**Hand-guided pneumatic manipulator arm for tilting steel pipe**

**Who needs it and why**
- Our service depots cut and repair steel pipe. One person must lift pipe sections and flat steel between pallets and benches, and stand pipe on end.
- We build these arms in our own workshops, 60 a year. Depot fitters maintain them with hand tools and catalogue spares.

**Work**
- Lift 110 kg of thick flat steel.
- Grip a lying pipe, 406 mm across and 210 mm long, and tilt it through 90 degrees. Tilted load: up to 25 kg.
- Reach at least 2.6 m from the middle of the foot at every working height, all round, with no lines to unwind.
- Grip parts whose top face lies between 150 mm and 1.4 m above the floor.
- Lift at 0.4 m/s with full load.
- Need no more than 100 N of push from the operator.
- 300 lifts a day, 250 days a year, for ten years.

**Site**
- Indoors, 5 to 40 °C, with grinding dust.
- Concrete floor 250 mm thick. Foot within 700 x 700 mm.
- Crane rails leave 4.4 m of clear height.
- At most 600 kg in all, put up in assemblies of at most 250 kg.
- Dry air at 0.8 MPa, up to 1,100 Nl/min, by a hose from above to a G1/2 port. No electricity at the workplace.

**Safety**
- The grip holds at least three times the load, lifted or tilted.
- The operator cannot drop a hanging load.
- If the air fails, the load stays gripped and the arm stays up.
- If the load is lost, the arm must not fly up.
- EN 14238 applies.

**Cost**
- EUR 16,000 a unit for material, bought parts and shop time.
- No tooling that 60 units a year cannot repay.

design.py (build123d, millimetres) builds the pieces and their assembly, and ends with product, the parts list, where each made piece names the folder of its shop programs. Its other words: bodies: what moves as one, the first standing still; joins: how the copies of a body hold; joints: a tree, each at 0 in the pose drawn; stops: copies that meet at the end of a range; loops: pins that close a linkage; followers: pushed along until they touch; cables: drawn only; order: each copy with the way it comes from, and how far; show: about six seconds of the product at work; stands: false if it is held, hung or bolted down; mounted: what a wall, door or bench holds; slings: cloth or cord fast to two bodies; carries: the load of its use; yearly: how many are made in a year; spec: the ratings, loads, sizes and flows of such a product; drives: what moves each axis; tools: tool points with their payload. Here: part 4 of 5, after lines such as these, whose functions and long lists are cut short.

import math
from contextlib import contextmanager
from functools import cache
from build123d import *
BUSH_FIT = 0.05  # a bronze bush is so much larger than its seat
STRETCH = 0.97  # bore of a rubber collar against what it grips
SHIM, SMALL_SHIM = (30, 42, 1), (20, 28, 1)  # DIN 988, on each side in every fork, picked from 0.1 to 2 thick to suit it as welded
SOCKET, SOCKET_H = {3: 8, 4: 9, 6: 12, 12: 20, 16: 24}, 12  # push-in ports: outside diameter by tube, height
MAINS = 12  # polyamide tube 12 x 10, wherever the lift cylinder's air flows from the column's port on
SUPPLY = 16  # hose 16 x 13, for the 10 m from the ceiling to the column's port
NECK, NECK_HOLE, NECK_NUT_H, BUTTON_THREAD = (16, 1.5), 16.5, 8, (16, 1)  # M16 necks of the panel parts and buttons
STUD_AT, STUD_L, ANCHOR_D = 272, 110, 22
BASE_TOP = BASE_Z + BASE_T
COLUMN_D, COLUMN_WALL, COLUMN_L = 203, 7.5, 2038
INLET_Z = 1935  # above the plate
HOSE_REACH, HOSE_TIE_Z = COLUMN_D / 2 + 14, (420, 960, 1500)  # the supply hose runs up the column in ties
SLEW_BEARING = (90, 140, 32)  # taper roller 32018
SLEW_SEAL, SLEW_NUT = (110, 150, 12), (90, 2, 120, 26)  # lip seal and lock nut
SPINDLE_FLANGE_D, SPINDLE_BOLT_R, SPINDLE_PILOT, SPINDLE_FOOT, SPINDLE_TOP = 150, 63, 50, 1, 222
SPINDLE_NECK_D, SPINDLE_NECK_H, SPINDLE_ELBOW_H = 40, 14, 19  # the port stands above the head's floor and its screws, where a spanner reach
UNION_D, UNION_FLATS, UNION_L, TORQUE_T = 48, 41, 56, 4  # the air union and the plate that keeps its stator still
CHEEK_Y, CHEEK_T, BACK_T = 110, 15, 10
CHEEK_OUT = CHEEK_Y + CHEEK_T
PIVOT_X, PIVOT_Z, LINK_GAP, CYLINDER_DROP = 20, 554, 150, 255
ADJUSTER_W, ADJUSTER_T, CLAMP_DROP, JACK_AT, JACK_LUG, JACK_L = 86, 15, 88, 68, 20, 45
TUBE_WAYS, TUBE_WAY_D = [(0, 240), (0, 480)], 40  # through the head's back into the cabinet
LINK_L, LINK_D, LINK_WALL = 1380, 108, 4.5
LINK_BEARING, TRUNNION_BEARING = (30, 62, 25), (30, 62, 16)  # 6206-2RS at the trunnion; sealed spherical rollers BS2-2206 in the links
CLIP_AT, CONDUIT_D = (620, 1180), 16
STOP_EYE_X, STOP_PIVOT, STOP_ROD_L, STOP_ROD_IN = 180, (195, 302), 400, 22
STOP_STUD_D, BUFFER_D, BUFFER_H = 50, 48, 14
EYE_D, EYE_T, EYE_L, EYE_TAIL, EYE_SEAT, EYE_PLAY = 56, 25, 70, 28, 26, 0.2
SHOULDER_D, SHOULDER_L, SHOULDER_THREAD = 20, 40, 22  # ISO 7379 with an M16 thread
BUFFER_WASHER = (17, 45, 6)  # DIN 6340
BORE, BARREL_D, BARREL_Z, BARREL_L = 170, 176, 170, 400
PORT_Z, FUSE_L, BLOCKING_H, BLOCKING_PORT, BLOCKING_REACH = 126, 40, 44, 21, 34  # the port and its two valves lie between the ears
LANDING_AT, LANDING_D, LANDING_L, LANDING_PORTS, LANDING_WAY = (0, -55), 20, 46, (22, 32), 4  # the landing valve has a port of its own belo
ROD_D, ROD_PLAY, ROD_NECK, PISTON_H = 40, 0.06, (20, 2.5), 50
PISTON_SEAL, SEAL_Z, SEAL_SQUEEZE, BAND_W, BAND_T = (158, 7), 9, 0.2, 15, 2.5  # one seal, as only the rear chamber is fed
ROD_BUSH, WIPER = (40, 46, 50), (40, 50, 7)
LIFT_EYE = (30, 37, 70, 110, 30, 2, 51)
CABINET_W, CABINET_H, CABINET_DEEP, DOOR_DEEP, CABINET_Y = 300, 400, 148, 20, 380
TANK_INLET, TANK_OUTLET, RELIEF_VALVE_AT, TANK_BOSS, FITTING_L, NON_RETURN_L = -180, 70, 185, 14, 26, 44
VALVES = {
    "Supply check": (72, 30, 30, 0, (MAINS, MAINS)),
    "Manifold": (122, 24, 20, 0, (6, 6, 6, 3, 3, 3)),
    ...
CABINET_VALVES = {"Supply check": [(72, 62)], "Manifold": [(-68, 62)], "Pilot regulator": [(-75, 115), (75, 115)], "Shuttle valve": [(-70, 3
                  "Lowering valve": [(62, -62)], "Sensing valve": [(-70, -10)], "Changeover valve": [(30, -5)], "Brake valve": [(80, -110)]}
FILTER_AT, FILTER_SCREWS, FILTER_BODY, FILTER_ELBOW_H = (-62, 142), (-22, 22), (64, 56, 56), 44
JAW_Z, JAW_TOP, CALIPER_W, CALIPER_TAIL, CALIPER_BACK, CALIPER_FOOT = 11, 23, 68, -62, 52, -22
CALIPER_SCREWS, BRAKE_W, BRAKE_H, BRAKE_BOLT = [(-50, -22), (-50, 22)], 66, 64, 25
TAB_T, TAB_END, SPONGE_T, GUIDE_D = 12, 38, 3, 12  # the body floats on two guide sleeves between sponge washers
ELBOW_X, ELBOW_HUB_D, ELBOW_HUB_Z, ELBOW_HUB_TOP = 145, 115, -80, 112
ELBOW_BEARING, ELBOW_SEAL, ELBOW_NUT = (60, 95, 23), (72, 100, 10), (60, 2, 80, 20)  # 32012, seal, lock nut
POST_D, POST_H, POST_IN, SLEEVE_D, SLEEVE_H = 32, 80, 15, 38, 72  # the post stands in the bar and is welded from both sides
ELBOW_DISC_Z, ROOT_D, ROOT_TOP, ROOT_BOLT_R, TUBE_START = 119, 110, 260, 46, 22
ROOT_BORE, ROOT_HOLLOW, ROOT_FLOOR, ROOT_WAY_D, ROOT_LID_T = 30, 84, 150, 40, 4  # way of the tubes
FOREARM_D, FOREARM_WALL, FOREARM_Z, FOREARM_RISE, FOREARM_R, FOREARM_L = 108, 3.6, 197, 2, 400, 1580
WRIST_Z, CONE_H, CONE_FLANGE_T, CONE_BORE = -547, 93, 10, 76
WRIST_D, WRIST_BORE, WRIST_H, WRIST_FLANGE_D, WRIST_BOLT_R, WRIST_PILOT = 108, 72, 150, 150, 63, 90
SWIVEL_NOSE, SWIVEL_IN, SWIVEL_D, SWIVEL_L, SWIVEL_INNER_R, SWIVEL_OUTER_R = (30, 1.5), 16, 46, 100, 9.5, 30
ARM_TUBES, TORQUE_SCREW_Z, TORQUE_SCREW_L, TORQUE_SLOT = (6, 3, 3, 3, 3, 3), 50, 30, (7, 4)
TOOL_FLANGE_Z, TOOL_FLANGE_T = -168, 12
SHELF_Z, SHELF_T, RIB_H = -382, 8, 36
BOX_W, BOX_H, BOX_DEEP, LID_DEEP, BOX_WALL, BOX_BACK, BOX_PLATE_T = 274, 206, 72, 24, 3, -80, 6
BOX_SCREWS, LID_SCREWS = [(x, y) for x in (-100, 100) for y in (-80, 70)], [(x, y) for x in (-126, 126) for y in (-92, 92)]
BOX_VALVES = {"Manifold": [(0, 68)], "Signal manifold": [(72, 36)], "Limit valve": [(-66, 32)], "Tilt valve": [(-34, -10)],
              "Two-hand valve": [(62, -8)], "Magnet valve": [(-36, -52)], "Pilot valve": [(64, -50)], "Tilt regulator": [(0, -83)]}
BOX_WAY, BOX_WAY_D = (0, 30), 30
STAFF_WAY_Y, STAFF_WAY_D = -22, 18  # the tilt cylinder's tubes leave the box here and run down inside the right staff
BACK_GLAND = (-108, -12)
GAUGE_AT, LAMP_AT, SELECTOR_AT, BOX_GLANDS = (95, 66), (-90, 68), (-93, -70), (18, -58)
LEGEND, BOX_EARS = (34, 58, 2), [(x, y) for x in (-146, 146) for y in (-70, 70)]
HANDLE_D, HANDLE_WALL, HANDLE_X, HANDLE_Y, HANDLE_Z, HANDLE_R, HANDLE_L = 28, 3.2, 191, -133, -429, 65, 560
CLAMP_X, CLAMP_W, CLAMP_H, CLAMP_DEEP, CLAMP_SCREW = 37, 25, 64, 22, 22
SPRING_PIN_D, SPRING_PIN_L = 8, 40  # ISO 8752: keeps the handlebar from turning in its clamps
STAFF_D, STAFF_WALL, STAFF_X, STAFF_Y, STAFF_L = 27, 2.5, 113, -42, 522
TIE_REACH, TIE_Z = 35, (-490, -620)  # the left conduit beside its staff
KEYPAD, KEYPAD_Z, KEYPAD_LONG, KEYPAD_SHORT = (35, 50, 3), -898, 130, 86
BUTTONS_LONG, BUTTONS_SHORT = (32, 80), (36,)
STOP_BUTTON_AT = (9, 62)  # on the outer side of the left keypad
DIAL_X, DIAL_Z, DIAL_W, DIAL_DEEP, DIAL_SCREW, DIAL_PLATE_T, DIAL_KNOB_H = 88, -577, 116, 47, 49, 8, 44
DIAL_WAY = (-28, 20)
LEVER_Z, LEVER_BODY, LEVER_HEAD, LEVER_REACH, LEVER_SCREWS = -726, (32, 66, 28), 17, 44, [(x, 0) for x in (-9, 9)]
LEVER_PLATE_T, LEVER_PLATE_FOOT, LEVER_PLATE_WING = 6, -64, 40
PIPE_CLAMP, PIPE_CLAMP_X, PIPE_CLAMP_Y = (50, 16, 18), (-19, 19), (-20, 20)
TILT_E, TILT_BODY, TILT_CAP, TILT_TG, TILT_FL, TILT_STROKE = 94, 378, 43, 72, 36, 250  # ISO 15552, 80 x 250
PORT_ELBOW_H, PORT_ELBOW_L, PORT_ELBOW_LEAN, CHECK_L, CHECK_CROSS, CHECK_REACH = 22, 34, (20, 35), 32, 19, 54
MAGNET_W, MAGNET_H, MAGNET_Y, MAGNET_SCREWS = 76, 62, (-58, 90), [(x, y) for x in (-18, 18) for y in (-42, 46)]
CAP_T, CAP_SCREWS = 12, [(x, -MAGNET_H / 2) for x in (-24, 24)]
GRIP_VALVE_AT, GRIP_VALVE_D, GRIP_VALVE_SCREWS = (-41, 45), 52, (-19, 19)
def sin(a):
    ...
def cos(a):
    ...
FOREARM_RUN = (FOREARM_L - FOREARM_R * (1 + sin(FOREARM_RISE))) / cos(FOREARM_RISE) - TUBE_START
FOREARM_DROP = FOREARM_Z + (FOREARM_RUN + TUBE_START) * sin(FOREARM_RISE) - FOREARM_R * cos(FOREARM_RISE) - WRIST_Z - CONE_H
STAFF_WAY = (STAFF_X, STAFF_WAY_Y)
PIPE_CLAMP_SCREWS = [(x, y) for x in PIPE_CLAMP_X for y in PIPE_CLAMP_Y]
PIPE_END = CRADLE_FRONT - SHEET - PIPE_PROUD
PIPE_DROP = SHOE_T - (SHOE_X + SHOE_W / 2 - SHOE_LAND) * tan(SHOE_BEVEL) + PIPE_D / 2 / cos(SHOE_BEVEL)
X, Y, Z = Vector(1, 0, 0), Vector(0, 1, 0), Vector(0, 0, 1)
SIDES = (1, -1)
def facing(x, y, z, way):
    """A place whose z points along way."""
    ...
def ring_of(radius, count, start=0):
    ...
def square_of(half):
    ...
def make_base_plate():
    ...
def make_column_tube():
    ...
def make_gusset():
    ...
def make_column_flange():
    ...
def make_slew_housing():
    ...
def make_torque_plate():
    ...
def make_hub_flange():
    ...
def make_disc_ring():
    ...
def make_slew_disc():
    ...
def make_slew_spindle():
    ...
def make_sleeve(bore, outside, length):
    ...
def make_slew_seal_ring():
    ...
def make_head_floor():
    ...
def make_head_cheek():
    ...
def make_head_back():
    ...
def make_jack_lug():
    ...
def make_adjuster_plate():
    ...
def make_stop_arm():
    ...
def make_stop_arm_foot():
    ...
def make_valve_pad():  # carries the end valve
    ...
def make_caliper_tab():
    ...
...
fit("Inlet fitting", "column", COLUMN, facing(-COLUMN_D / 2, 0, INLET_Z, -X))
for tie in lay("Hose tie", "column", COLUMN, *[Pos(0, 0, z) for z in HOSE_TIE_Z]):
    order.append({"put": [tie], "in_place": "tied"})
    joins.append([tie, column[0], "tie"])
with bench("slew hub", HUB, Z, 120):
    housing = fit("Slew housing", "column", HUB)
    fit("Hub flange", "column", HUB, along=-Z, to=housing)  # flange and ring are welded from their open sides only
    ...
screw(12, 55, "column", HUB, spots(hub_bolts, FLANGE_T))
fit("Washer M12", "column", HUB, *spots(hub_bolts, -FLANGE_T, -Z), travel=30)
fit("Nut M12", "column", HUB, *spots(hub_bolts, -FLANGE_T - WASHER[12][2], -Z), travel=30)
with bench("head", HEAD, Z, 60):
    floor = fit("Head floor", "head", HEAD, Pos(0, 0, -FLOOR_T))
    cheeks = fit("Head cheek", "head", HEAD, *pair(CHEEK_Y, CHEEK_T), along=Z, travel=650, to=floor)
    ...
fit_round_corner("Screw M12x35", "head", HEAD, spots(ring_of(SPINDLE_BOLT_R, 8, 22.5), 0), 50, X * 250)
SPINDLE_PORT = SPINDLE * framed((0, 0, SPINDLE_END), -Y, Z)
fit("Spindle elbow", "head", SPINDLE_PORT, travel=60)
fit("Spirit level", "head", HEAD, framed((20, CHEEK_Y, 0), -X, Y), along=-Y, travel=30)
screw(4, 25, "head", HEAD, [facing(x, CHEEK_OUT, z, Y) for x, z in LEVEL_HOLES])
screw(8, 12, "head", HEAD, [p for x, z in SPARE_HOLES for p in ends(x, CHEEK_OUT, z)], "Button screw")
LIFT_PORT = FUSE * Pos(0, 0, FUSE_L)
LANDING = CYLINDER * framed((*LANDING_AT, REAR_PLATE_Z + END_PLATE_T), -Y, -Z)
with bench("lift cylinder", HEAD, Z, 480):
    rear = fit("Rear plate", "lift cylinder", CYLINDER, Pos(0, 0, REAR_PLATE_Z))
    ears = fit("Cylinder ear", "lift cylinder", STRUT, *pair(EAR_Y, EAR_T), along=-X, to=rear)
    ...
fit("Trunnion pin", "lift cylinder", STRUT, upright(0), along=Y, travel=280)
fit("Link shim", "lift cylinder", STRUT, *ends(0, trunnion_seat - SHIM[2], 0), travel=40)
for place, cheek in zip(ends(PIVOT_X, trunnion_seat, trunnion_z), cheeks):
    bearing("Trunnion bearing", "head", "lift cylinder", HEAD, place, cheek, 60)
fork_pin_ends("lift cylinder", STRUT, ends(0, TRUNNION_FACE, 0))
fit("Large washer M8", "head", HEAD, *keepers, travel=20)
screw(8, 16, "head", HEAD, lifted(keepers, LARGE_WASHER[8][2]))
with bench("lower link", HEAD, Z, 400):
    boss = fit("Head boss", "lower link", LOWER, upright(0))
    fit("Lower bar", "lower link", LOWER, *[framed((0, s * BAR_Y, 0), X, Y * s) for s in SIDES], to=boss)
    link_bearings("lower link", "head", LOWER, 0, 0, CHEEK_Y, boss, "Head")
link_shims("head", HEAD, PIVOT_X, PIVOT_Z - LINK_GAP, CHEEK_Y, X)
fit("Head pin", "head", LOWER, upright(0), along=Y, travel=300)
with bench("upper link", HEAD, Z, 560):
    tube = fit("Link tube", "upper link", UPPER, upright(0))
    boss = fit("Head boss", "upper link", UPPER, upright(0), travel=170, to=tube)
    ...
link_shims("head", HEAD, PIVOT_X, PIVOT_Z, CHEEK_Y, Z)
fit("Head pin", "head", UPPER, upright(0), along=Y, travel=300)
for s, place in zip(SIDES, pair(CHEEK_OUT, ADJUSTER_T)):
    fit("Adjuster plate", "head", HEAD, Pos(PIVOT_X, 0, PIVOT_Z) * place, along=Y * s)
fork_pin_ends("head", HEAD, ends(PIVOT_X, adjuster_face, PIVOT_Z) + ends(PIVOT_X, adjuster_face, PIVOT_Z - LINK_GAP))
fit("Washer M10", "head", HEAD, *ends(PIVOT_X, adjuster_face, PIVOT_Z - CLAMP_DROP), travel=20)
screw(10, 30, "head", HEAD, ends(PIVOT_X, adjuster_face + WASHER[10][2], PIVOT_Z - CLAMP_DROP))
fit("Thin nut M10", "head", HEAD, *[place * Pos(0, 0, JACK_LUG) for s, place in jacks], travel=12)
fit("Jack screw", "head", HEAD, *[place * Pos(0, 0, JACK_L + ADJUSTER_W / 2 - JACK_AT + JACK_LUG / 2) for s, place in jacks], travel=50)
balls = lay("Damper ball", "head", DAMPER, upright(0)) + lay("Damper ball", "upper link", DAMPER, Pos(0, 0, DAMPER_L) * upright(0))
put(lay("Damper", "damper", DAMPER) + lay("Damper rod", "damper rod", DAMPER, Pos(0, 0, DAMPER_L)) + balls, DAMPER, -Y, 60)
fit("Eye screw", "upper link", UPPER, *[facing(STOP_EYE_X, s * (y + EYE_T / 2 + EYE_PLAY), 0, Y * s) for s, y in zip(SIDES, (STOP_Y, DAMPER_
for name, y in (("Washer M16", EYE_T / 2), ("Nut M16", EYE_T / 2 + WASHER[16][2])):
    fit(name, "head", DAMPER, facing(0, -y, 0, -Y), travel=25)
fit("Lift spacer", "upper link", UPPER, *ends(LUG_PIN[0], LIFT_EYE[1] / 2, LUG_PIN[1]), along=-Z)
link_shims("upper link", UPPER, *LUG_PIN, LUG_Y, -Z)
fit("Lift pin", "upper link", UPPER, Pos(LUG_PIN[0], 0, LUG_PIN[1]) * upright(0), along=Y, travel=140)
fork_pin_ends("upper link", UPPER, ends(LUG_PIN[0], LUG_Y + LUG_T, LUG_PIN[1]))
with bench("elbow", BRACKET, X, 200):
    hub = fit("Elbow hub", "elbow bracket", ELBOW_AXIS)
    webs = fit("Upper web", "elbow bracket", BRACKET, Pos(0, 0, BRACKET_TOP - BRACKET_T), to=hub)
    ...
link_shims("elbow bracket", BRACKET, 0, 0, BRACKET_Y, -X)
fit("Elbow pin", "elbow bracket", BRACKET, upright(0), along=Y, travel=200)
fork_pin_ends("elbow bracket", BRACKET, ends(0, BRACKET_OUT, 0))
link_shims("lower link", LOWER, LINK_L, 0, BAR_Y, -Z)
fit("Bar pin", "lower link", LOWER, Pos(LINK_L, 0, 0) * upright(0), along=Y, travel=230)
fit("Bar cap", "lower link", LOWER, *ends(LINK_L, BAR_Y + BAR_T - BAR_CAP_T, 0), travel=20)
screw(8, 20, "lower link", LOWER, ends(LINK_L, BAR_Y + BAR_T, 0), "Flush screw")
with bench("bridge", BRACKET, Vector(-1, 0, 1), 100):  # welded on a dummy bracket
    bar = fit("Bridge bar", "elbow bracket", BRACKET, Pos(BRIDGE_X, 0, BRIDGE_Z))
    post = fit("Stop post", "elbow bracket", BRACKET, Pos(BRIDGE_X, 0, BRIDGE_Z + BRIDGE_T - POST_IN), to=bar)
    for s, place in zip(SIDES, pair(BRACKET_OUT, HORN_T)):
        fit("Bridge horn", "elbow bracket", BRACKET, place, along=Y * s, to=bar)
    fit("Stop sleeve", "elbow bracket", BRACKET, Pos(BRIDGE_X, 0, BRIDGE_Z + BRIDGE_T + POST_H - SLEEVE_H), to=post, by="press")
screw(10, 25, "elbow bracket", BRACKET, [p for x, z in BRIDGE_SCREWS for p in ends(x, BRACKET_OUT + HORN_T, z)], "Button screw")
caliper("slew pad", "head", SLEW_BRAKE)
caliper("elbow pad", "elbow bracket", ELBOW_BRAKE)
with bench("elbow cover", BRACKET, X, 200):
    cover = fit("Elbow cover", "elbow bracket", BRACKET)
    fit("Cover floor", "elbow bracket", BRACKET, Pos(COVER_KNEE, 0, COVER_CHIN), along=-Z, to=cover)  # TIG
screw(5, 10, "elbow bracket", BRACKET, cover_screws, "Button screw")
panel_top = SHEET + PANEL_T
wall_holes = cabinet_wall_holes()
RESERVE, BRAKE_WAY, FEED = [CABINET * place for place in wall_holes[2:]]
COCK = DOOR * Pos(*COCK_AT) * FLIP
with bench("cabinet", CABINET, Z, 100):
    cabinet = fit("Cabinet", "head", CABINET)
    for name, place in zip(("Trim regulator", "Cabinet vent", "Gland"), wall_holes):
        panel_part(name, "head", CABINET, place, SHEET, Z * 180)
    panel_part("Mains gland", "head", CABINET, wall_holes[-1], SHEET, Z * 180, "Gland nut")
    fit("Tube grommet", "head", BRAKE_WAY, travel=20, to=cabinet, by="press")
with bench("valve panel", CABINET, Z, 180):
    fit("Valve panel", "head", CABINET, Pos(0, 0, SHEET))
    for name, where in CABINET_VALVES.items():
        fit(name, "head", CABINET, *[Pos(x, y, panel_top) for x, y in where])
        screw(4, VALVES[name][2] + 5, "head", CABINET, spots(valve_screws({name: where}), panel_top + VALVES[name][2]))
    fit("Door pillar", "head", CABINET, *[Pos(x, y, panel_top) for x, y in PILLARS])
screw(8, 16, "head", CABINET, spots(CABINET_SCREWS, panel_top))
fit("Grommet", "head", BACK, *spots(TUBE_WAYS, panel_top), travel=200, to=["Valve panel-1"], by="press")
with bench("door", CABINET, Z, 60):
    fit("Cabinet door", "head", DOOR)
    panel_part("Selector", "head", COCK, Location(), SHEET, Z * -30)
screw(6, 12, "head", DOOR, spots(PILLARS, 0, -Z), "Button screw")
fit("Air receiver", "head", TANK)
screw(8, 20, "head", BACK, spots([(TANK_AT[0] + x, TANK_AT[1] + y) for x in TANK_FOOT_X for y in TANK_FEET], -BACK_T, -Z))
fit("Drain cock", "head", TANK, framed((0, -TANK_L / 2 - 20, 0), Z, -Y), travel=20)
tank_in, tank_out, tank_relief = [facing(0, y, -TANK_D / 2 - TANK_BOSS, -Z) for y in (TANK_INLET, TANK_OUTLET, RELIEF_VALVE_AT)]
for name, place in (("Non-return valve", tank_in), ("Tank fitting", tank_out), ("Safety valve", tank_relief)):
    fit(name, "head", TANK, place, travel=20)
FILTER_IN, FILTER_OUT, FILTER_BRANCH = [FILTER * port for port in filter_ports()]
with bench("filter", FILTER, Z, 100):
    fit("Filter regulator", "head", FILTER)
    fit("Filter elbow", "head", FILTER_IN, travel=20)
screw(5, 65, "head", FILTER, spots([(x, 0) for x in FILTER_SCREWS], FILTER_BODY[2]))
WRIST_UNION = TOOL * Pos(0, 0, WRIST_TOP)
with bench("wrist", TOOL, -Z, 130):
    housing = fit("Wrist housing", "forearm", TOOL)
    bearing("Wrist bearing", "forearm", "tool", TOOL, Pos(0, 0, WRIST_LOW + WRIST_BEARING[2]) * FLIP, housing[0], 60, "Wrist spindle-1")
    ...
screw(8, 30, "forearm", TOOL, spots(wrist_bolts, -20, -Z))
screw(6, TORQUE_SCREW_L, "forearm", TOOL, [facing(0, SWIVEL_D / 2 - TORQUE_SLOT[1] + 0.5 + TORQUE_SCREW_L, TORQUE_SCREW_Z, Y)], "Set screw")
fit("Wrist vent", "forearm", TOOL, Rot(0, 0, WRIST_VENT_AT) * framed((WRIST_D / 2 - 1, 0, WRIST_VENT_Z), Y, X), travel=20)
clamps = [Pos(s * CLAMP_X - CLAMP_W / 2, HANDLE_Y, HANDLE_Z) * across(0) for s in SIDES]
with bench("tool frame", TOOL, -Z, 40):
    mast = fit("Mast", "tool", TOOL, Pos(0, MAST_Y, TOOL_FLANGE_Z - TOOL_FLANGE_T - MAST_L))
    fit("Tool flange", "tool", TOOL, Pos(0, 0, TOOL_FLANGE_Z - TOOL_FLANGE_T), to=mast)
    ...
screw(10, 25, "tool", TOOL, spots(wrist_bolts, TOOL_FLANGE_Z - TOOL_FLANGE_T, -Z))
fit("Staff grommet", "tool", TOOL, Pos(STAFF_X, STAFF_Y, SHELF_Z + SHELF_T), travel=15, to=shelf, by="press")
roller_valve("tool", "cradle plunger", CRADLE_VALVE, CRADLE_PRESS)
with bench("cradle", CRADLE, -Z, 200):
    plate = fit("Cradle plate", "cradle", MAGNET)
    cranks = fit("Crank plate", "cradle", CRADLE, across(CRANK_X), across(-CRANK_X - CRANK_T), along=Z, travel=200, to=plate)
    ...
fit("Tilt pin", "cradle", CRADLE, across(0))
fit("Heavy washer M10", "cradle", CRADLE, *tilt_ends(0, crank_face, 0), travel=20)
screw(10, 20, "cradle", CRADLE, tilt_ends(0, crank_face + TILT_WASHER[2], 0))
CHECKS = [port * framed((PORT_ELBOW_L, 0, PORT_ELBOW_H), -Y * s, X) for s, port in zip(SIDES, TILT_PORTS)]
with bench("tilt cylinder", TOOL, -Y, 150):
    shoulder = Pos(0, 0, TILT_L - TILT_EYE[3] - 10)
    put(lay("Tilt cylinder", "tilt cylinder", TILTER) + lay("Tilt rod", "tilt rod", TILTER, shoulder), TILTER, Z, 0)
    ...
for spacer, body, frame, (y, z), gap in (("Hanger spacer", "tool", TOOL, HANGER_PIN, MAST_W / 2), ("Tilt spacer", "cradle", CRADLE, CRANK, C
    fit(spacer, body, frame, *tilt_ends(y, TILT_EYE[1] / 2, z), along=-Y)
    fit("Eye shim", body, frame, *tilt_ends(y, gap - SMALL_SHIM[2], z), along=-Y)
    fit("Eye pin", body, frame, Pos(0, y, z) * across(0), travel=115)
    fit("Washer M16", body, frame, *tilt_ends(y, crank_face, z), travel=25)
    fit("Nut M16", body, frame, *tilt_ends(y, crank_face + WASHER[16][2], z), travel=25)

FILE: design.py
for frame, keypad, length, buttons in zip(KEYPADS, keypads, (KEYPAD_LONG, KEYPAD_SHORT), (BUTTONS_LONG, BUTTONS_SHORT)):
    fit("Button", "tool", frame, *[facing(0, -KEYPAD[1] / 2, z, -Y) for z in buttons], travel=30)
    fit("Keypad plug", "tool", frame, Pos(0, 0, length), FLIP, travel=15, to=[keypad], by="press")
KEYPAD_INLET = KEYPADS[0] * Pos(0, 0, KEYPAD_LONG + 4)
fit("Conduit gland", "tool", KEYPAD_INLET, travel=20)
fit("Stop button", "tool", KEYPADS[1], facing(-KEYPAD[0] / 2, *STOP_BUTTON_AT, -X), travel=25)
for tie in lay("Conduit tie", "tool", TOOL, *[Pos(-STAFF_X, STAFF_Y, z) for z in TIE_Z]):
    order.append({"put": [tie], "in_place": "tied"})
    joins.append([tie, staffs[1], "tie"])
knob = Pos(0, 0, DIAL_PLATE_T + DIAL_DEEP) * Rot(0, 0, 15)
put(lay("Dial body", "tool", DIAL, Pos(0, 0, DIAL_PLATE_T)) + lay("Dial knob", "tool", DIAL, knob) + lay("Dial cap", "tool", DIAL, knob * Pos(0, 0, DIAL_KNOB_H - 2)), DIAL, Z, 20)
screw(5, 55, "tool", DIAL, spots(square_of(DIAL_SCREW), DIAL_PLATE_T + DIAL_DEEP - 2))
fit("Pipe clamp", "tool", LEVER, *[Pos(0, y) * turn for turn in (Location(), FLIP) for y in PIPE_CLAMP_Y], travel=25, to=staffs[1:], by="clamp")
fit("Lever plate", "tool", LEVER_VALVE, Pos(0, 0, -LEVER_PLATE_T), travel=20)
screw(5, 45, "tool", LEVER, spots(PIPE_CLAMP_SCREWS, -PIPE_CLAMP[2], -Z))
put(lay("Lever valve", "tool", LEVER_VALVE) + lay("Valve lever", "tool", LEVER_VALVE), LEVER, Z, 40)
screw(4, 35, "tool", LEVER_VALVE, spots(LEVER_SCREWS, LEVER_BODY[2]))

with bench("handlebar", TOOL, -Y, 100):
    bar = fit("Handlebar", "tool", TOOL, Pos(0, HANDLE_Y, HANDLE_Z))
    for grip in lay("Grip", "tool", TOOL * Pos(0, HANDLE_Y, HANDLE_Z), Location(), Rot(0, 0, 180)):
        benches[-1].append({"put": [grip], "along": bar[0]})
        joins.append([grip, bar[0], "press"])
fit("Clamp cap", "tool", TOOL, *clamps, along=-Y, to=bar, by="clamp")
screw(8, 40, "tool", TOOL, [clamp * facing(-CLAMP_DEEP, s * CLAMP_SCREW, CLAMP_W / 2, -X) for clamp in clamps for s in SIDES], "Button screw")
for clamp, post in zip(clamps, posts):
    fit("Spring pin", "tool", TOOL, clamp * framed((-SPRING_PIN_L / 2, 0, CLAMP_W / 2), Z, -X), travel=50, to=[post], by="press")

outlets = [facing(BOX_W / 2, y, BOX_DEEP / 3, X) for y in BOX_GLANDS] + [facing(*BACK_GLAND, 0, -Z)]
OUTLETS = [BOX * place for place in outlets]
with bench("control box", BOX, Z, 100):
    fit("Control box", "tool", BOX)
    for place in outlets:
        panel_part("Conduit gland", "tool", BOX, place, BOX_WALL, Z * 80)
screw(5, 8, "tool", BOX, spots(BOX_SCREWS, BOX_WALL), "Button screw")
fit("Staff grommet", "tool", BOX, Pos(*STAFF_WAY, BOX_WALL), travel=90, to=["Box plate-1"], by="press")
for name, where in BOX_VALVES.items():
    fit(name, "tool", BOX, *[Pos(x, y, BOX_WALL) for x, y in where])
    heads = spots(valve_screws({name: where}), BOX_WALL + VALVES[name][2])
    fit("Washer M4", "tool", BOX, *heads, travel=20)
    screw(4, VALVES[name][2] + 10, "tool", BOX, lifted(heads, WASHER[4][2]))
with bench("control lid", BOX, Z, 40):
    fit("Control lid", "tool", LID, FLIP)
    put(lay("Gauge case", "tool", LID, Pos(*GAUGE_AT)) + lay("Gauge dial", "tool", LID, Pos(*GAUGE_AT, 5)), LID, Z, 30)
    joins.append(["Gauge dial-1", "Gauge case-1", "press"])  # the gauge comes in one piece
    fit("Panel nut", "tool", LID, Pos(*GAUGE_AT, -BOX_WALL) * FLIP, travel=30)
    for name, at, turn in (("Indicator", LAMP_AT, 180), ("Selector", SELECTOR_AT, 0)):
        fit("Legend plate", "tool", LID, Pos(*at) * Rot(0, 0, turn), travel=10)
        panel_part(name, "tool", LID, Pos(*at, LEGEND[2]), BOX_WALL + LEGEND[2], Z * -30)
screw(5, 30, "tool", LID, spots(LID_SCREWS, -8))
# The pipe is the work, and no part of the machine
fit("Pipe", "cradle", MAGNET, facing(0, PIPE_END, -MAGNET_H - PIPE_DROP, Y), along=-Z, to=magnet, by="magnet")


# ---- Air circuit
# There is no electric supply; valves do the work of boards. Spare ports of the box's manifold are plugged.
# Mains: dry air at 0.8 MPa, 920 Nl/min at full lifting speed, by a blue hose 16 x 13 and then in 12 x 10 tube: self-venting coupling, slew union, spindle, filter regulator (0.75 MPa), supply check, amplifier.
#   At that flow the regulator droops 0.04 MPa and tubes and valves take 0.055, which leaves 0.655 for the 0.65 that 110 kg, seals and damper ask.
#   The arm works from 0.5 MPa; the rated 110 kg balance from 0.7 at the regulator, and each 0.1 less takes 43 kg off.
# Pilot air: a branch of the filter regulator fills the receiver through the non-return valve, which keeps it at 0.73 MPa whatever the amplifier draws.
#   From it the selector on the door feeds the cabinet's manifold, and that all regulators, the brakes and the tool.
# Arm: one conduit, through the elbow spindle, the forearm and the wrist union, with six tubes: supply, run, brake, load, lower, set-down.
# Stop: the latching button on the left keypad feeds the run line, and that the blocking valve's pilot and, by the signal manifold, the brake selector, the tilt lever and the buttons of both hands.
#   Pressed, or without air: lift and tilt cylinder are shut at their ports, the springs set both brakes, and the magnet stays as it is.
# Balance: one regulator gives the empty pressure (0.38 MPa), the dial the loaded one, which the second regulator limits to 0.68 MPa.
#   The shuttle valve passes the higher to the amplifier, which feeds the cylinder through the blocking valve and the flow fuse.
# Failing mains: the supply check keeps the cylinder's air in. The sensing valve passes the run line to the blocking valve only while the receiver is 0.02 MPa above the balance pressure.
# Burst tube: the flow fuse, in the cylinder's port, shuts at 1400 Nl/min outward. No tube is tapped on the cylinder's side of it.
# Lost load: the catch damper's valve shuts when the tool rises at about 0.6 m/s, and its oil holds the arm: 110 kg lost, it has risen 60 to 110 mm.
#   The contact valve has vented the load line by then, so the cylinder falls to the empty pressure and the damper opens again.
# Brakes: the selector on the control box pilots the brake valve, whose air lifts both calipers off their springs.
# Grip: the upper right button sets the magnet valve. Load line: magnet, contact valve, indicator, pilot valve, dial, gauge, limit valve, tilt regulator, cradle valve, second regulator, shuttle.
#   It vents backward through the regulators, so without a part on the magnet the arm is on the empty pressure.
# Release: the lower right and the left button, held together, work the two-hand valve, which feeds the lower line.
#   This vents the load line at the pilot valve, changes the empty pressure over to the trim regulator's (0.32 MPa), and shuts the amplifier's exhaust down to a 1.5 mm throttle in the lowering valve.
#   The load sinks at about 65 mm/s, and while the tool hangs, even with no load, its weight keeps 0.36 MPa or more behind the throttle.
#   Under 0.335 MPa the landing valve, in the rear cap, passes the lower line on through the end valve as set-down line, which resets the magnet valve.
#   The end valve vents that line for the last 14 mm above the lower stop, so an arm that rests on its buffer keeps its load. If one of these tubes fails, the magnet stays on.
# Tilt: 5/3 valve in the box, piloted by the lever valve; a piloted check valve at each port, each opened by the other's feed.
#   The limit valve cuts the lever's feed while the dial stands above the pressure of 25 kg (0.43 MPa).
#   The cradle valve passes the dial's pressure only while the magnet faces down. From 1.5 degrees of tilt it passes the tilt regulator's, which lifts 25 kg and no more.


def via(body, frame, at, along):
    return [body, point(frame, *at), way(frame, Vector(along))]


def hose(d, *through, finish="black rubber"):
    return {"d": d, "finish": finish, "through": list(through)}


def ports(name, valves, floor, k=0):
    """The mouths of a valve that stands in an enclosure."""
    return [Pos(*valves[name][k], floor + SOCKET_H) * port for port in valve_ports(name)]


def behind(place, count, depth=14):
    """Where tubes leave the back of a panel part or the end of a conduit."""
    return [place * facing(x, y, -depth, -Z) for x, y in ring_of(4, count)]


def button_mouths(z):
    """The two ports in the back of a keypad's button."""
    return [facing(x, 24 - KEYPAD[1] / 2, z, Y) for x in (-4, 4)]


def piping(body, frame, runs):
    """Tubes in an enclosure: diameter, port, port, and the height of the bow between them."""
    for d, start, end, crest in runs:
        a, b = start.position, end.position
        bow = [via(body, frame, ((a.X + b.X) / 2, (a.Y + b.Y) / 2, crest), (b.X - a.X, b.Y - a.Y, 0))] if crest else []
        yield hose(d, via(body, frame * start, (0, 0, 0), Z), *bow, via(body, frame * end, (0, 0, 0), -Z))


mains, switched, empty, shuttle, amplifier, lowering, trip, changeover, brake = [ports(name, CABINET_VALVES, panel_top) for name in CABINET_VALVES]
loaded = ports("Pilot regulator", CABINET_VALVES, panel_top, 1)
conduit_end = Pos(-5, TUBE_WAYS[1][1] - CABINET_Y, 24)
cock, trim = behind(CABINET.inverse() * COCK, 2), behind(wall_holes[0], 2)
up_load, up_brake, up_lower, up_set_down, up_supply, up_run = behind(conduit_end * FLIP, 6, 0)
cabinet_runs = [(MAINS, mains[0], amplifier[0], 140), (6, cock[1], switched[0], None), (6, switched[1], up_supply, 100), (6, switched[2], brake[1], 110),
                (3, switched[3], trim[0], 120), (3, switched[4], empty[0], 110), (3, switched[5], trip[3], 75), (3, empty[1], changeover[2], 105), (3, trim[1], changeover[3], 150),
                (3, changeover[4], shuttle[0], 96), (3, up_load, loaded[0], 105), (3, loaded[1], shuttle[3], 118), (3, shuttle[2], amplifier[1], 105), (3, shuttle[1], trip[2], 72), (3, up_run, trip[0], 88),
                (MAINS, amplifier[3], lowering[0], 118), (3, up_lower, lowering[1], 92), (3, lowering[2], changeover[0], 78), (3, up_brake, brake[0], 128)]
landing_in, landing_out = [via("lift cylinder", LANDING, (LANDING_D / 2 + SOCKET_H, 0, z), X * s) for z, s in zip(LANDING_PORTS, (-1, 1))]
end_out, end_in, _ = [END_VALVE * port * Pos(0, 0, SOCKET_H) for port in roller_ports()]

supply, run, limit, tilting, two_hand, gripping, unloading, capping = [ports(name, BOX_VALVES, BOX_WALL) for name in BOX_VALVES]
gauge, lamp, selector = [behind(Pos(*at, BOX_DEEP + LID_DEEP + raised), 2) for at, raised in ((GAUGE_AT, 0), (LAMP_AT, LEGEND[2]), (SELECTOR_AT, LEGEND[2]))]
(grip_run, right_run, grip_button, right_release), dial = behind(outlets[0], 4), behind(outlets[1], 2)
stop_in, stop_out, left_run, left_release, lever_feed, lever_up, lever_down = behind(outlets[2], 7)
down_run, down_supply, down_load, down_brake, down_set_down, down_lower = behind(Pos(*BOX_WAY, 12) * FLIP, 6, 0)
magnet_lines = [Pos(BOX_WAY[0] + x, BOX_WAY[1] - 11, 12) for x in (-5, 0, 5)]
cradle_lines = [Pos(BOX_WAY[0] + x, BOX_WAY[1] + 11, 12) for x in (-4, 0, 4)]  # the dial's pressure, the outlet, the tilt regulator's pressure
tilt_lines = [Pos(STAFF_X + 3.5 * s, STAFF_WAY_Y, 12) for s in SIDES]
box_runs = [(6, down_supply, supply[0], 60), (6, supply[1], tilting[2], 78), (6, supply[2], gripping[2], 88), (3, supply[3], stop_in, 70),
            (3, stop_out, run[0], 64), (3, run[1], down_run, 56), (3, run[2], selector[0], 60), (3, run[3], grip_run, 56), (3, run[4], right_run, 52), (3, run[5], limit[0], 80), (3, run[6], left_run, 74),
            (3, selector[1], down_brake, 66), (3, grip_button, gripping[0], 74), (4, gripping[1], magnet_lines[1], 68), (4, gripping[3], magnet_lines[2], 62), (4, magnet_lines[0], lamp[0], 62),
            (3, lamp[1], unloading[2], 72), (3, unloading[3], dial[0], 58), (3, dial[1], gauge[0], 55), (3, gauge[1], limit[2], 70), (3, limit[3], capping[0], 84),
            (3, capping[1], cradle_lines[0], 72), (3, capping[2], cradle_lines[2], 78),
            (3, left_release, two_hand[0], 82), (3, right_release, two_hand[2], 58), (3, two_hand[1], unloading[1], 64), (3, unloading[0], down_lower, 66), (3, down_set_down, gripping[4], 76),
            (3, limit[1], lever_feed, 60), (3, lever_up, tilting[0], 64), (3, lever_down, tilting[4], 86), (6, tilting[1], tilt_lines[1], 80), (6, tilting[3], tilt_lines[0], 68)]

# The left conduit ends behind its staff. Three tubes go to the lever valve's elbows, and four pass behind the clamps and under the plate into the keypad.
LEFT_END = LEVER * Pos(-6, 40, -30)
left_mouths = [facing(-5, STOP_BUTTON_AT[0] + y, STOP_BUTTON_AT[1] + 6, Z) for y in (-4, -1)] + button_mouths(BUTTONS_SHORT[0])
left_bows = [[], [], *[[via("tool", KEYPADS[1], (x, 14, BUTTONS_SHORT[0] + 14), -Z)] for x in (1, 6)]]
lever_bows = [((-26, 36, 2), (-0.2, 0.5, 1)), ((24, -4, -30), (0.5, -1, 0.3)), ((20, 24, -30), (1, -0.3, 0.2))]
check_in, check_branch, check_pilot = zip(*[[check * port for port in check_ports()] for check in CHECKS])
tilt_bows = [[via("tilt cylinder", TILTER, (96, 52, 300), (-0.8, 0.6, -0.3)), via("tilt cylinder", TILTER, (76, 69, 230), (-0.15, 0, -1))], [via("tilt cylinder", TILTER, (104, 50, 284), (-0.8, 0.6, -0.2))]]

inlet_z = BASE_TOP + INLET_Z
# The supply hose from the end of its floor ramp: over the base plate, up the column and out to the port
climb = [((-480, 0, 9), X), ((-310, 0, 57), X), ((-225, 0, 57), X), ((-HOSE_REACH, 0, 167), Z),
         *[((-HOSE_REACH, 0, BASE_TOP + z), Z) for z in (*HOSE_TIE_Z[:-1], HOSE_TIE_Z[-1] + 8)], ((-232, 0, inlet_z - 105), Z)]
under = -LINK_D / 2 - 16
magnet_ends = [via("cradle", MAGNET, (MAGNET_W / 2 + 2, MAGNET_Y[1] + CAP_T / 2, -12), -X), via("cradle", MAGNET, (MAGNET_W / 2, 70, -6), -X), via("cradle", GRIP_VALVE, (0, 0, 20 + SOCKET_H), -Z)]
# The grip valve swings away from the mast as the cradle tilts, so its tube loops round the tilt axis
magnet_bows = [[], [], [via("tool", CRADLE, (76, 12, 30), (0.1, 0, -1)), via("cradle", CRADLE, (86, -14, -4), (0.3, -1, 0)), via("cradle", CRADLE, (94, -40, 24), (0, -0.2, 1))]]
cables = [
    hose(SUPPLY, *[via("column", FLOOR, *step) for step in climb], via("column", FLOOR, (-COLUMN_D / 2 - FITTING_L, 0, inlet_z), X), finish="#2c62a8 plastic"),
    # its loop in the column lets the hub be lifted off and the union changed
    hose(MAINS, via("column", FLOOR, (FITTING_L - COLUMN_D / 2, 0, inlet_z), X), via("column", FLOOR, (-35, 0, inlet_z - 45), -Z), via("column", FLOOR, (-45, 0, inlet_z - 200), -Z),
         via("column", FLOOR, (0, 0, inlet_z - 245), X), via("column", FLOOR, (45, 0, inlet_z - 200), Z), via("column", HUB, (0, 0, SPINDLE_FOOT - UNION_L - SOCKET_H), Z)),
    hose(MAINS, via("head", SPINDLE_PORT, (28, 0, SPINDLE_ELBOW_H), X), via("head", HEAD, (0, -CHEEK_Y, 25), -Y), via("head", HEAD, (0, -CHEEK_OUT - 20, 25), -Y), via("head", HEAD, (-58, -202, 22), -X),
         via("head", HEAD, (-124, -182, 62), (-0.55, 0.4, 1)), via("head", FILTER_IN, (28, 0, FILTER_ELBOW_H), -X)),
    hose(MAINS, via("head", FILTER_OUT, (0, 0, SOCKET_H), Z), via("head", HEAD, (35, -170, 215), (0, -0.2, 1)), via("head", HEAD, (10, -205, 335), (-0.7, -0.3, 0.7)), via("head", HEAD, (-62, -220, 368), -X),
         via("head", FEED, (0, 0, 22), -Z), via("head", FEED, (0, 0, -14), -Z), via("head", CABINET, (98, -10, 64), Z), via("head", CABINET, (91, 26, 100), (-0.2, 1, 0)), via("head", CABINET * mains[1], (0, 0, 0), -Z)),
    hose(6, via("head", FILTER_BRANCH, (0, 0, SOCKET_H), Z), via("head", HEAD, (12, -200, 165), (0, -0.7, 0.7)), via("head", TANK * tank_in, (0, 0, NON_RETURN_L), -Z)),
    hose(6, via("head", TANK * tank_out, (0, 0, FITTING_L), Z), via("head", TANK, (-12, 40, -146), (-0.5, -1, 0)), via("head", RESERVE, (0, 0, 22), -Z), via("head", RESERVE, (0, 0, -14), -Z),
         via("head", CABINET, (116, 20, 70), (-0.1, -0.2, 1)), via("head", CABINET, (0, 0, 112), -X), via("head", CABINET * cock[0], (0, 0, 0), -Z)),
    *piping("head", CABINET, cabinet_runs),
    hose(MAINS, via("head", CABINET * amplifier[2], (0, 0, 0), Z), via("head", CABINET, (-28, -100, 128), (0.55, -0.85, 0)), via("head", BACK, (*TUBE_WAYS[0], 60), -Z), via("head", BACK, (*TUBE_WAYS[0], -12), -Z),
         via("head", HEAD, (-8, 0, 182), (1, 0, -0.2)), via("lift cylinder", LIFT_PORT, (BLOCKING_REACH, 0, BLOCKING_PORT), -X)),

    *[hose(3, via("head", CABINET * port, (0, 0, 0), Z), via("head", CABINET, (x, -45, crest), -Y), via("head", BACK, (x, TUBE_WAYS[0][1] + y, 40), -Z), via("head", BACK, (x, TUBE_WAYS[0][1] + y, -12), -Z),
           via("head", HEAD, bow, X), end)
      for port, x, y, crest, bow, end in ((trip[1], -13, 0, 140, (15, 13, 195), via("lift cylinder", LIFT_PORT, (BLOCKING_REACH, 0, BLOCKING_H - 6), -X)), (changeover[1], 11, -7, 80, (30, -16, 135), landing_in),
                                          (up_set_down, 11, 7, 68, (10, -75, 205), via("head", end_out, (0, 0, 0), -Z)))],
    hose(3, landing_out, via("head", HEAD, (55, -50, 130), (-0.3, -1, 0)), via("head", HEAD, (40, -90, 195), (0.1, -0.2, 1)), via("head", end_in, (0, 0, 0), -Z)),
    hose(6, via("head", CABINET * brake[3], (0, 0, 0), Z), via("head", CABINET, (70, -140, 80), (-1, -0.8, 0)), via("head", BRAKE_WAY, (0, 0, -16), Z), via("head", BRAKE_WAY, (0, 0, 8), Z),
         via("head", SLEW_BRAKE, (0, 0, JAW_TOP + BRAKE_H + 12), -Z)),
    hose(6, via("head", CABINET * brake[2], (0, 0, 0), Z), via("head", CABINET, (72, -60, 84), (-0.4, 1, 0)), via("head", CABINET, (30, 25, 66), (-0.3, 1, -0.3)), via("head", CABINET, (14.5, 82, 26), (0, 1, -0.6)),
         via("head", BACK, (14.5, TUBE_WAYS[1][1], 6), -Z), via("head", BACK, (14.5, TUBE_WAYS[1][1], -12), -Z),
         via("head", HEAD, (PIVOT_X, -16, PIVOT_Z - 88), X), *[via("upper link", UPPER, (x, -20, under + 4), X) for x in (220, CLIP_AT[0] - 16, CLIP_AT[1] - 16)],
         via("elbow bracket", BRACKET, (-70, -20, -150), (0.3, 0, -1)), via("elbow bracket", BRACKET, (10, -40, -225), (1, -0.5, 0)), via("elbow bracket", BRACKET, (125, -125, -120), (0.3, -0.2, 1)),
         via("elbow bracket", ELBOW_BRAKE, (0, 0, JAW_TOP + BRAKE_H + 12), -Z)),
    hose(CONDUIT_D, via("head", CABINET * conduit_end, (0, 0, 0), -Z), via("head", CABINET * conduit_end, (0, 0, -36), -Z),
         via("head", HEAD, (PIVOT_X, 4, PIVOT_Z - 88), X), *[via("upper link", UPPER, (x, 0, under), X) for x in (220, CLIP_AT[0] - 16, CLIP_AT[1] - 16)],
         via("elbow bracket", BRACKET, (-70, 0, -150), (0.25, 0, -1)), via("elbow bracket", BRACKET, (0, 0, -212), X), via("elbow bracket", BRACKET, (62, 0, -160), (0.8, 0, 0.7)),
         via("elbow bracket", BRACKET, (108, 0, -128), (0.8, 0, 0.55)), via("elbow bracket", ELBOW_AXIS, (-3, 0, ELBOW_HUB_Z + 8), Z), via("forearm", FOREARM, (0, 0, ROOT_FLOOR - 8), Z), via("forearm", TUBE, (ROOT_D / 2, 0, 0), X),
         via("forearm", TUBE, (TUBE_START + FOREARM_RUN, 0, 0), X), via("forearm", CONE, (-FOREARM_R * (1 - cos(45)), 0, CONE_H + FOREARM_DROP + FOREARM_R * sin(45)), (1, 0, -1)),
         via("forearm", CONE, (0, 0, CONE_H + FOREARM_DROP), -Z), via("forearm", WRIST_UNION, (0, 0, 2 * SWIVEL_L), -Z)),
    *[hose(d, via("forearm", WRIST_UNION * port, (0, 0, 2 * SOCKET_H), Z), via("forearm", WRIST_UNION, (port.position.X, port.position.Y, SWIVEL_L + 20), Z), via("forearm", WRIST_UNION, (0, 0, 2 * SWIVEL_L), Z))
      for d, port in zip(ARM_TUBES, swivel_ports()[1])],
    *[hose(d, via("tool", WRIST_UNION * port, (0, 0, SOCKET_H), Z), via("tool", TOOL, (0, 0, -WRIST_H / 2), -Z)) for d, port in zip(ARM_TUBES, swivel_ports()[0])],
    hose(CONDUIT_D, via("tool", TOOL, (0, 0, -WRIST_H / 2), -Z), via("tool", TOOL, (0, 0, TOOL_FLANGE_Z - TOOL_FLANGE_T), -Z), via("tool", BOX, (*BOX_WAY, -10), Z), via("tool", BOX, (*BOX_WAY, 12), Z)),
    *piping("tool", BOX, box_runs),
    hose(3, via("tool", BOX * cradle_lines[1], (0, 0, 0), Z), via("tool", BOX, (0, BOX_WAY[1] + 20, 40), Z), via("tool", BOX, (0, BOX_WAY[1] + 8, 52), -Y), via("tool", BOX, (0, BOX_WAY[1] - 4, 40), -Z),
         via("tool", BOX * down_load, (0, 0, 0), -Z)),
    hose(CONDUIT_D, via("tool", OUTLETS[0], (0, 0, 20), Z), via("tool", TOOL, (208, -96, -308), -Z), via("tool", TOOL, (160, -84, -396), (-0.8, 0.1, -0.9)), via("tool", TOOL, (106, -72, -458), (-0.7, 0.4, -1)),
         via("tool", TOOL, (86, -44, -526), -Z), via("tool", TOOL, (88, -44, -636), -Z), via("tool", TOOL, (97, -68, -694), (0.4, -0.45, -1)), via("tool", KEYPAD_INLET, (0, 0, 20), -Z)),
    hose(CONDUIT_D, via("tool", OUTLETS[1], (0, 0, 20), Z), via("tool", TOOL, (196, -104, -372), (-0.1, 0.2, -1)), via("tool", TOOL, (146, -40, -440), (-0.7, 1, -0.7)), via("tool", TOOL, (84, 2, -492), (-0.8, 0, -1)),
         via("tool", DIAL, (*DIAL_WAY, 0), Z), via("tool", DIAL, (*DIAL_WAY, DIAL_PLATE_T), Z)),
    hose(CONDUIT_D, via("tool", OUTLETS[2], (0, 0, 20), Z), via("tool", TOOL, (-150, -22, -345), (-0.5, -0.1, -1)), *[via("tool", TOOL, (-STAFF_X - TIE_REACH, STAFF_Y, z), -Z) for z in (TIE_Z[0], TIE_Z[1] - 8)],
         via("tool", LEFT_END, (0, 0, 0), (0.4, -1, -0.2))),
    *[hose(3, via("tool", LEFT_END, (x, 0, 0), (0.4, -1, -0.2)), via("tool", LEVER, *bow), via("tool", LEVER_VALVE * port, (0, 0, 0), -Z)) for x, bow, port in zip((-4, 0, 4), lever_bows, lever_ports())],
    *[hose(3, via("tool", LEFT_END, (x, 0, y), (0.4, -1, -0.2)), via("tool", LEVER, (x - 2, -20, y - 28), (-0.25, -1, 0.1)), via("tool", LEVER, (x - 20, y - 58, -8), (-0.3, -0.6, 1)), via("tool", LEVER, (x - 12, y - 70, 24), (0.6, -0.2, 1)),
           via("tool", KEYPADS[1], (x, y + 2, KEYPAD_SHORT + 4), (0, 0.2, -1)), *bow, via("tool", KEYPADS[1] * mouth, (0, 0, 0), -Z))
      for (x, y), mouth, bow in zip(square_of(1.6), left_mouths, left_bows)],
    *[hose(3, via("tool", KEYPAD_INLET, (x, y, 20), -Z), via("tool", KEYPAD_INLET, (x, y, -14), -Z), via("tool", KEYPADS[0], (2 * x, 12 + y, mouth.position.Z + 14), -Z), via("tool", KEYPADS[0] * mouth, (0, 0, 0), -Z))
      for (x, y), mouth in zip(sorted(square_of(1.6), key=lambda at: -at[1]), [mouth for z in BUTTONS_LONG for mouth in button_mouths(z)])],
    *[hose(6, via("tool", BOX * line, (0, 0, 0), -Z), via("tool", BOX * line, (0, 0, -20), -Z), *[via("tool", TOOL, (line.position.X, STAFF_Y, z), -Z) for z in (SHELF_Z + 50, SHELF_Z, SHELF_Z - STAFF_L - 5)],
           *bow, via("tilt cylinder", port, (0, 0, 0), -Z)) for line, bow, port in zip(tilt_lines, tilt_bows, check_in)],
    *[hose(4, via("tilt cylinder", a, (0, 0, 0), Z), via("tilt cylinder", TILTER, (-58, TILT_E / 2 + PORT_ELBOW_H + 4 * s, 235), Z * s), via("tilt cylinder", b, (0, 0, 0), -Z))
      for s, a, b in zip(SIDES, check_branch, check_pilot[::-1])],
    *[hose(3, via("tool", BOX * line, (0, 0, 0), -Z), via("tool", BOX * line, (0, 0, -24), -Z), via("tool", TOOL, (-30, -18, -245 - 4 * k), (-0.6, 1, -0.6)), via("tool", TOOL, (-42, 34, -290 - 4 * k), (0, 1, -1)),
           via("tool", TOOL, (-30, 64, -345 - 4 * k), (0.3, 0.1, -1)), *[via("tool", TOOL, (4 * k - 22, 53, z), -Z) for z in (-440, -1000)], via("tool", TOOL, (-38, 50 + 4 * k, -1090), (-0.2, -0.2, -1)),
           via("tool", CRADLE_VALVE * port, (0, 0, SOCKET_H), -Z)) for k, (line, port) in enumerate(zip(cradle_lines, roller_ports()))],
    *[hose(4, via("tool", BOX * line, (0, 0, 0), -Z), via("tool", BOX * line, (0, 0, -24), -Z), via("tool", TOOL, (30, -18, -262 - 5 * k), (0.6, 1, -0.6)), via("tool", TOOL, (42, 34, -300 - 5 * k), (0, 1, -1)),
           via("tool", TOOL, (30 + 2 * k, 66, -350 - 5 * k), (-0.3, 0.1, -1)), via("tool", TOOL, (14 + 4 * k, 54, -440), -Z), via("tool", TOOL, (14 + 4 * k, 54, -1140), -Z),
           via("tool", CRADLE, (52 + 4 * k, 18 - 4 * k, 135), (0.25, -0.15, -1)), *bow, end) for k, (line, bow, end) in enumerate(zip(magnet_lines, magnet_bows, magnet_ends))],
    hose(4, via("cradle", GRIP_VALVE, (GRIP_VALVE_D / 2 + 8, 0, 12), X), via("cradle", CRADLE, (60, 30, -10), (0, 0.4, -1)), via("cradle", MAGNET, (MAGNET_W / 2, 50, -6), -X)),
]


def copies(name, piece):
    return [place * piece for place in places[name]]


if __name__ == "__main__":
    assembly = Compound(children=[
        *copies("Base plate", make_base_plate()),  # Base plate
        *copies("Column tube", make_column_tube()),  # Column tube
        *copies("Gusset", make_gusset()),  # Gusset
        *copies("Column flange", make_column_flange()),  # Column flange
        *copies("Floor stud", make_threaded_rod(16, STUD_L)),  # Floor stud
        *copies("Nut M16", make_nut(16)),  # Nut M16
        *copies("Washer M16", make_ring(*WASHER[16])),  # Washer M16
        *copies("Inlet fitting", make_inlet_fitting()),  # Inlet fitting
        *copies("Hose tie", make_tie(COLUMN_D, SUPPLY, HOSE_REACH)),  # Hose tie
        *copies("Slew housing", make_slew_housing()),  # Slew housing
        *copies("Hub flange", make_hub_flange()),  # Hub flange
        *copies("Disc ring", make_disc_ring()),  # Disc ring
        *copies("Slew disc", make_slew_disc()),  # Slew disc
        *copies("Screw M6x16", make_screw(6, 16)),  # Screw M6x16
        *copies("Slew bearing outer ring", make_taper_cup(*SLEW_BEARING)),  # Slew bearing outer ring
        *copies("Slew bearing inner ring", make_taper_cone(*SLEW_BEARING)),  # Slew bearing inner ring
        *copies("Slew seal", make_lip_seal(*SLEW_SEAL)),  # Slew seal
        *copies("Slew spindle", make_slew_spindle()),  # Slew spindle
        *copies("Slew seal ring", make_slew_seal_ring()),  # Slew seal ring
        *copies("Slew nut", make_lock_nut(*SLEW_NUT)),  # Slew nut
        *copies("Slew union rotor", make_union_rotor()),  # Slew union rotor
        *copies("Slew union stator", make_union_stator()),  # Slew union stator
        *copies("Torque plate", make_torque_plate()),  # Torque plate
        *copies("Screw M12x55", make_screw(12, 55)),  # Screw M12x55
        *copies("Washer M12", make_ring(*WASHER[12])),  # Washer M12
        *copies("Nut M12", make_nut(12)),  # Nut M12
        *copies("Head floor", make_head_floor()),  # Head floor
        *copies("Head cheek", make_head_cheek()),  # Head cheek
        *copies("Head back", make_head_back()),  # Head back
        *copies("Jack lug", make_jack_lug()),  # Jack lug
        *copies("Stop arm foot", make_stop_arm_foot()),  # Stop arm foot
        *copies("Stop arm", make_stop_arm()),  # Stop arm
        *copies("Damper stud", make_damper_stud()),  # Damper stud
        *copies("Valve pad", make_valve_pad()),  # Valve pad
        *copies("Roller valve", make_roller_valve()),  # Roller valve
        *copies("Roller plunger", make_roller_plunger()),  # Roller plunger
        *copies("Screw M4x20", make_screw(4, 20)),  # Screw M4x20
        *copies("Caliper tab", make_caliper_tab()),  # Caliper tab
        *copies("Tank arm", make_tank_arm()),  # Tank arm
        *copies("Filter guard", make_filter_guard()),  # Filter guard
        *copies("Filter plate", make_filter_plate()),  # Filter plate
        *copies("Stop block", make_stop_block()),  # Stop block
        *copies("Block screw", make_block_screw()),  # Block screw
        *copies("Stop rod", make_threaded_rod(16, STOP_ROD_L)),  # Stop rod
        *copies("Stop buffer", make_ring(16, BUFFER_D, BUFFER_H)),  # Stop buffer
        *copies("Heavy washer M16", make_ring(*BUFFER_WASHER)),  # Heavy washer M16
        *copies("Thin nut M16", make_nut(16, 8)),  # Thin nut M16
        *copies("Stop eye", make_stop_eye()),  # Stop eye
        *copies("Eye bush", make_sleeve(SHOULDER_D, EYE_SEAT + BUSH_FIT, EYE_T)),  # Eye bush
        *copies("Screw M12x35", make_screw(12, 35)),  # Screw M12x35
        *copies("Spindle elbow", make_elbow_fitting(SPINDLE_ELBOW_H)),  # Spindle elbow
        *copies("Spirit level", make_level()),  # Spirit level
        *copies("Screw M4x25", make_screw(4, 25)),  # Screw M4x25
        *copies("Button screw M8x12", make_button_screw(8, 12)),  # Button screw M8x12
        *copies("Rear plate", make_rear_plate()),  # Rear plate
        *copies("Cylinder ear", make_cylinder_ear()),  # Cylinder ear
        *copies("Trunnion tube", make_trunnion_tube()),  # Trunnion tube
        *copies("Rear cap", make_rear_cap()),  # Rear cap
        *copies("O-ring", make_o_ring()),  # O-ring
        *copies("Lift barrel", make_lift_barrel()),  # Lift barrel
        *copies("Piston rod", make_piston_rod()),  # Piston rod
        *copies("Piston", make_piston()),  # Piston
        *copies("Guide band", make_ring(BORE - 2 * BAND_T, BORE - 0.1, BAND_W)),  # Guide band
        *copies("Piston seal", make_piston_seal()),  # Piston seal
        *copies("Front cap", make_front_cap()),  # Front cap
        *copies("Rod bush", make_sleeve(ROD_D, ROD_BUSH[1] + BUSH_FIT, ROD_BUSH[2])),  # Rod bush
        *copies("Rod wiper", make_lip_seal(*WIPER, 0.3)),  # Rod wiper
        *copies("Front plate", make_front_plate()),  # Front plate
        *copies("Tie rod", make_tie_rod()),  # Tie rod
        *copies("Bellows", make_bellows()),  # Bellows
        *copies("Hose clamp", make_hose_clamp()),  # Hose clamp
        *copies("Lift rod end", make_rod_end(*LIFT_EYE)),  # Lift rod end
        *copies("Landing valve", make_landing_valve()),  # Landing valve
        *copies("Flow fuse", make_flow_fuse()),  # Flow fuse
        *copies("Blocking valve", make_blocking_valve()),  # Blocking valve
        *copies("Silencer", make_silencer()),  # Silencer
        *copies("Trunnion bearing outer ring", make_outer_ring(*TRUNNION_BEARING)),  # Trunnion bearing outer ring
        *copies("Trunnion bearing inner ring", make_inner_ring(*TRUNNION_BEARING)),  # Trunnion bearing inner ring
        *copies("Trunnion pin", make_trunnion_pin()),  # Trunnion pin
        *copies("Screw M12x25", make_screw(12, 25)),  # Screw M12x25
        *copies("Large washer M8", make_ring(*LARGE_WASHER[8])),  # Large washer M8
        *copies("Screw M8x16", make_screw(8, 16)),  # Screw M8x16
        *copies("Head boss", make_head_boss()),  # Head boss

        *copies("Lower bar", make_lower_bar()),  # Lower bar
        *copies("Link bearing outer ring", make_outer_ring(*LINK_BEARING)),  # Link bearing outer ring
        *copies("Link bearing inner ring", make_inner_ring(*LINK_BEARING)),  # Link bearing inner ring
        *copies("Head distance tube", make_head_distance_tube()),  # Head distance tube
        *copies("Centring ring", make_centring_ring()),  # Centring ring
        *copies("Link spacer", make_link_spacer()),  # Link spacer
        *copies("Link shim", make_ring(*SHIM)),  # Link shim
        *copies("Head pin", make_head_pin()),  # Head pin
        *copies("Link tube", make_link_tube()),  # Link tube
        *copies("Link boss", make_link_boss()),  # Link boss
        *copies("Lift lug", make_lift_lug()),  # Lift lug
        *copies("Stop stud", make_stop_stud()),  # Stop stud
        *copies("Link distance tube", make_link_distance_tube()),  # Link distance tube
        *copies("Link cap", make_link_cap()),  # Link cap
        *copies("Conduit clip", make_conduit_clip()),  # Conduit clip
        *copies("Button screw M4x8", make_button_screw(4, 8)),  # Button screw M4x8
        *copies("Adjuster plate", make_adjuster_plate()),  # Adjuster plate
        *copies("Pin washer", make_pin_washer()),  # Pin washer
        *copies("Washer M10", make_ring(*WASHER[10])),  # Washer M10
        *copies("Screw M10x30", make_screw(10, 30)),  # Screw M10x30
        *copies("Thin nut M10", make_nut(10, 5)),  # Thin nut M10
        *copies("Jack screw", make_hex_bolt(10, JACK_L)),  # Jack screw
        *copies("Damper", make_damper()),  # Damper
        *copies("Damper rod", make_damper_rod()),  # Damper rod
        *copies("Damper ball", make_eye_ball()),  # Damper ball
        *copies("Eye screw", make_shoulder_screw()),  # Eye screw
        *copies("Lift spacer", make_lift_spacer()),  # Lift spacer
        *copies("Lift pin", make_lift_pin()),  # Lift pin
        *copies("Elbow hub", make_elbow_hub()),  # Elbow hub
        *copies("Upper web", make_upper_web()),  # Upper web
        *copies("Lower web", make_lower_web()),  # Lower web
        *copies("Elbow wall", make_elbow_wall()),  # Elbow wall
        *copies("Cover strip", make_cover_strip()),  # Cover strip
        *copies("Elbow cheek", make_elbow_cheek()),  # Elbow cheek
        *copies("Bracket boss", make_bracket_boss()),  # Bracket boss
        *copies("Bracket distance tube", make_bracket_distance_tube()),  # Bracket distance tube
        *copies("Set screw M6x10", make_set_screw(6, 10)),  # Set screw M6x10
        *copies("Elbow pin", make_elbow_pin()),  # Elbow pin
        *copies("Bar pin", make_bar_pin()),  # Bar pin
        *copies("Bar cap", make_bar_cap()),  # Bar cap
        *copies("Flush screw M8x20", make_flush_screw(8, 20)),  # Flush screw M8x20
        *copies("Set screw M6x30", make_set_screw(6, 30)),  # Set screw M6x30
        *copies("Elbow bearing outer ring", make_taper_cup(*ELBOW_BEARING)),  # Elbow bearing outer ring
        *copies("Elbow bearing inner ring", make_taper_cone(*ELBOW_BEARING)),  # Elbow bearing inner ring
        *copies("Elbow seal", make_lip_seal(*ELBOW_SEAL)),  # Elbow seal
        *copies("Forearm root", make_forearm_root()),  # Forearm root
        *copies("Forearm tube", make_forearm_tube()),  # Forearm tube
        *copies("Root lid", make_root_lid()),  # Root lid
        *copies("Wrist cone", make_wrist_cone()),  # Wrist cone
        *copies("Cone flange", make_cone_flange()),  # Cone flange
        *copies("Elbow disc", make_elbow_disc()),  # Elbow disc
        *copies("Flush screw M6x16", make_flush_screw(6, 16)),  # Flush screw M6x16
        *copies("Elbow seal ring", make_elbow_seal_ring()),  # Elbow seal ring
        *copies("Elbow nut", make_lock_nut(*ELBOW_NUT)),  # Elbow nut
        *copies("Bridge horn", make_bridge_horn()),  # Bridge horn
        *copies("Button screw M10x25", make_button_screw(10, 25)),  # Button screw M10x25
        *copies("Bridge bar", make_bridge_bar()),  # Bridge bar
        *copies("Stop post", make_stop_post()),  # Stop post
        *copies("Stop sleeve", make_sleeve(STRETCH * POST_D, SLEEVE_D, SLEEVE_H)),  # Stop sleeve
        *copies("Caliper body", make_caliper_body()),  # Caliper body
        *copies("Brake pad", make_brake_pad()),  # Brake pad
        *copies("Brake cylinder", make_brake_cylinder()),  # Brake cylinder
        *copies("Brake rod", make_brake_rod()),  # Brake rod
        *copies("Screw M6x75", make_screw(6, 75)),  # Screw M6x75
        *copies("Sponge washer", make_ring(GUIDE_D, 2 * GUIDE_D, SPONGE_T)),  # Sponge washer
        *copies("Guide sleeve", make_sleeve(8.2, GUIDE_D, TAB_T + 2 * SPONGE_T)),  # Guide sleeve
        *copies("Screw M8x30", make_screw(8, 30)),  # Screw M8x30
        *copies("Elbow cover", make_elbow_cover()),  # Elbow cover
        *copies("Cover floor", make_cover_floor()),  # Cover floor
        *copies("Button screw M5x10", make_button_screw(5, 10)),  # Button screw M5x10
        *copies("Cabinet", make_cabinet()),  # Cabinet
        *copies("Trim regulator", make_trim_regulator()),  # Trim regulator
        *copies("Panel nut", make_nut(16, NECK_NUT_H)),  # Panel nut
        *copies("Gland", make_gland()),  # Gland
        *copies("Mains gland", make_mains_gland()),  # Mains gland
        *copies("Gland nut", make_nut(20, 10)),  # Gland nut
        *copies("Tube grommet", make_tube_grommet()),  # Tube grommet
        *copies("Cabinet vent", make_cabinet_vent()),  # Cabinet vent
        *copies("Valve panel", make_valve_panel()),  # Valve panel
        *copies("Pilot regulator", make_valve("Pilot regulator")),  # Pilot regulator
        *copies("Screw M4x55", make_screw(4, 55)),  # Screw M4x55
        *copies("Flow amplifier", make_valve("Flow amplifier")),  # Flow amplifier
        *copies("Screw M4x65", make_screw(4, 65)),  # Screw M4x65
        *copies("Pilot valve", make_valve("Pilot valve")),  # Pilot valve
        *copies("Screw M4x35", make_screw(4, 35)),  # Screw M4x35
        *copies("Manifold", make_valve("Manifold")),  # Manifold
        *copies("Supply check", make_valve("Supply check")),  # Supply check
        *copies("Signal manifold", make_valve("Signal manifold")),  # Signal manifold
        *copies("Shuttle valve", make_valve("Shuttle valve")),  # Shuttle valve
        *copies("Lowering valve", make_valve("Lowering valve")),  # Lowering valve
        *copies("Sensing valve", make_valve("Sensing valve")),  # Sensing valve
        *copies("Changeover valve", make_valve("Changeover valve")),  # Changeover valve
        *copies("Brake valve", make_valve("Brake valve")),  # Brake valve
        *copies("Tilt valve", make_valve("Tilt valve")),  # Tilt valve
        *copies("Limit valve", make_valve("Limit valve")),  # Limit valve
        *copies("Magnet valve", make_valve("Magnet valve")),  # Magnet valve
        *copies("Two-hand valve", make_valve("Two-hand valve")),  # Two-hand valve
        *copies("Tilt regulator", make_valve("Tilt regulator")),  # Tilt regulator
        *copies("Door pillar", make_pillar()),  # Door pillar
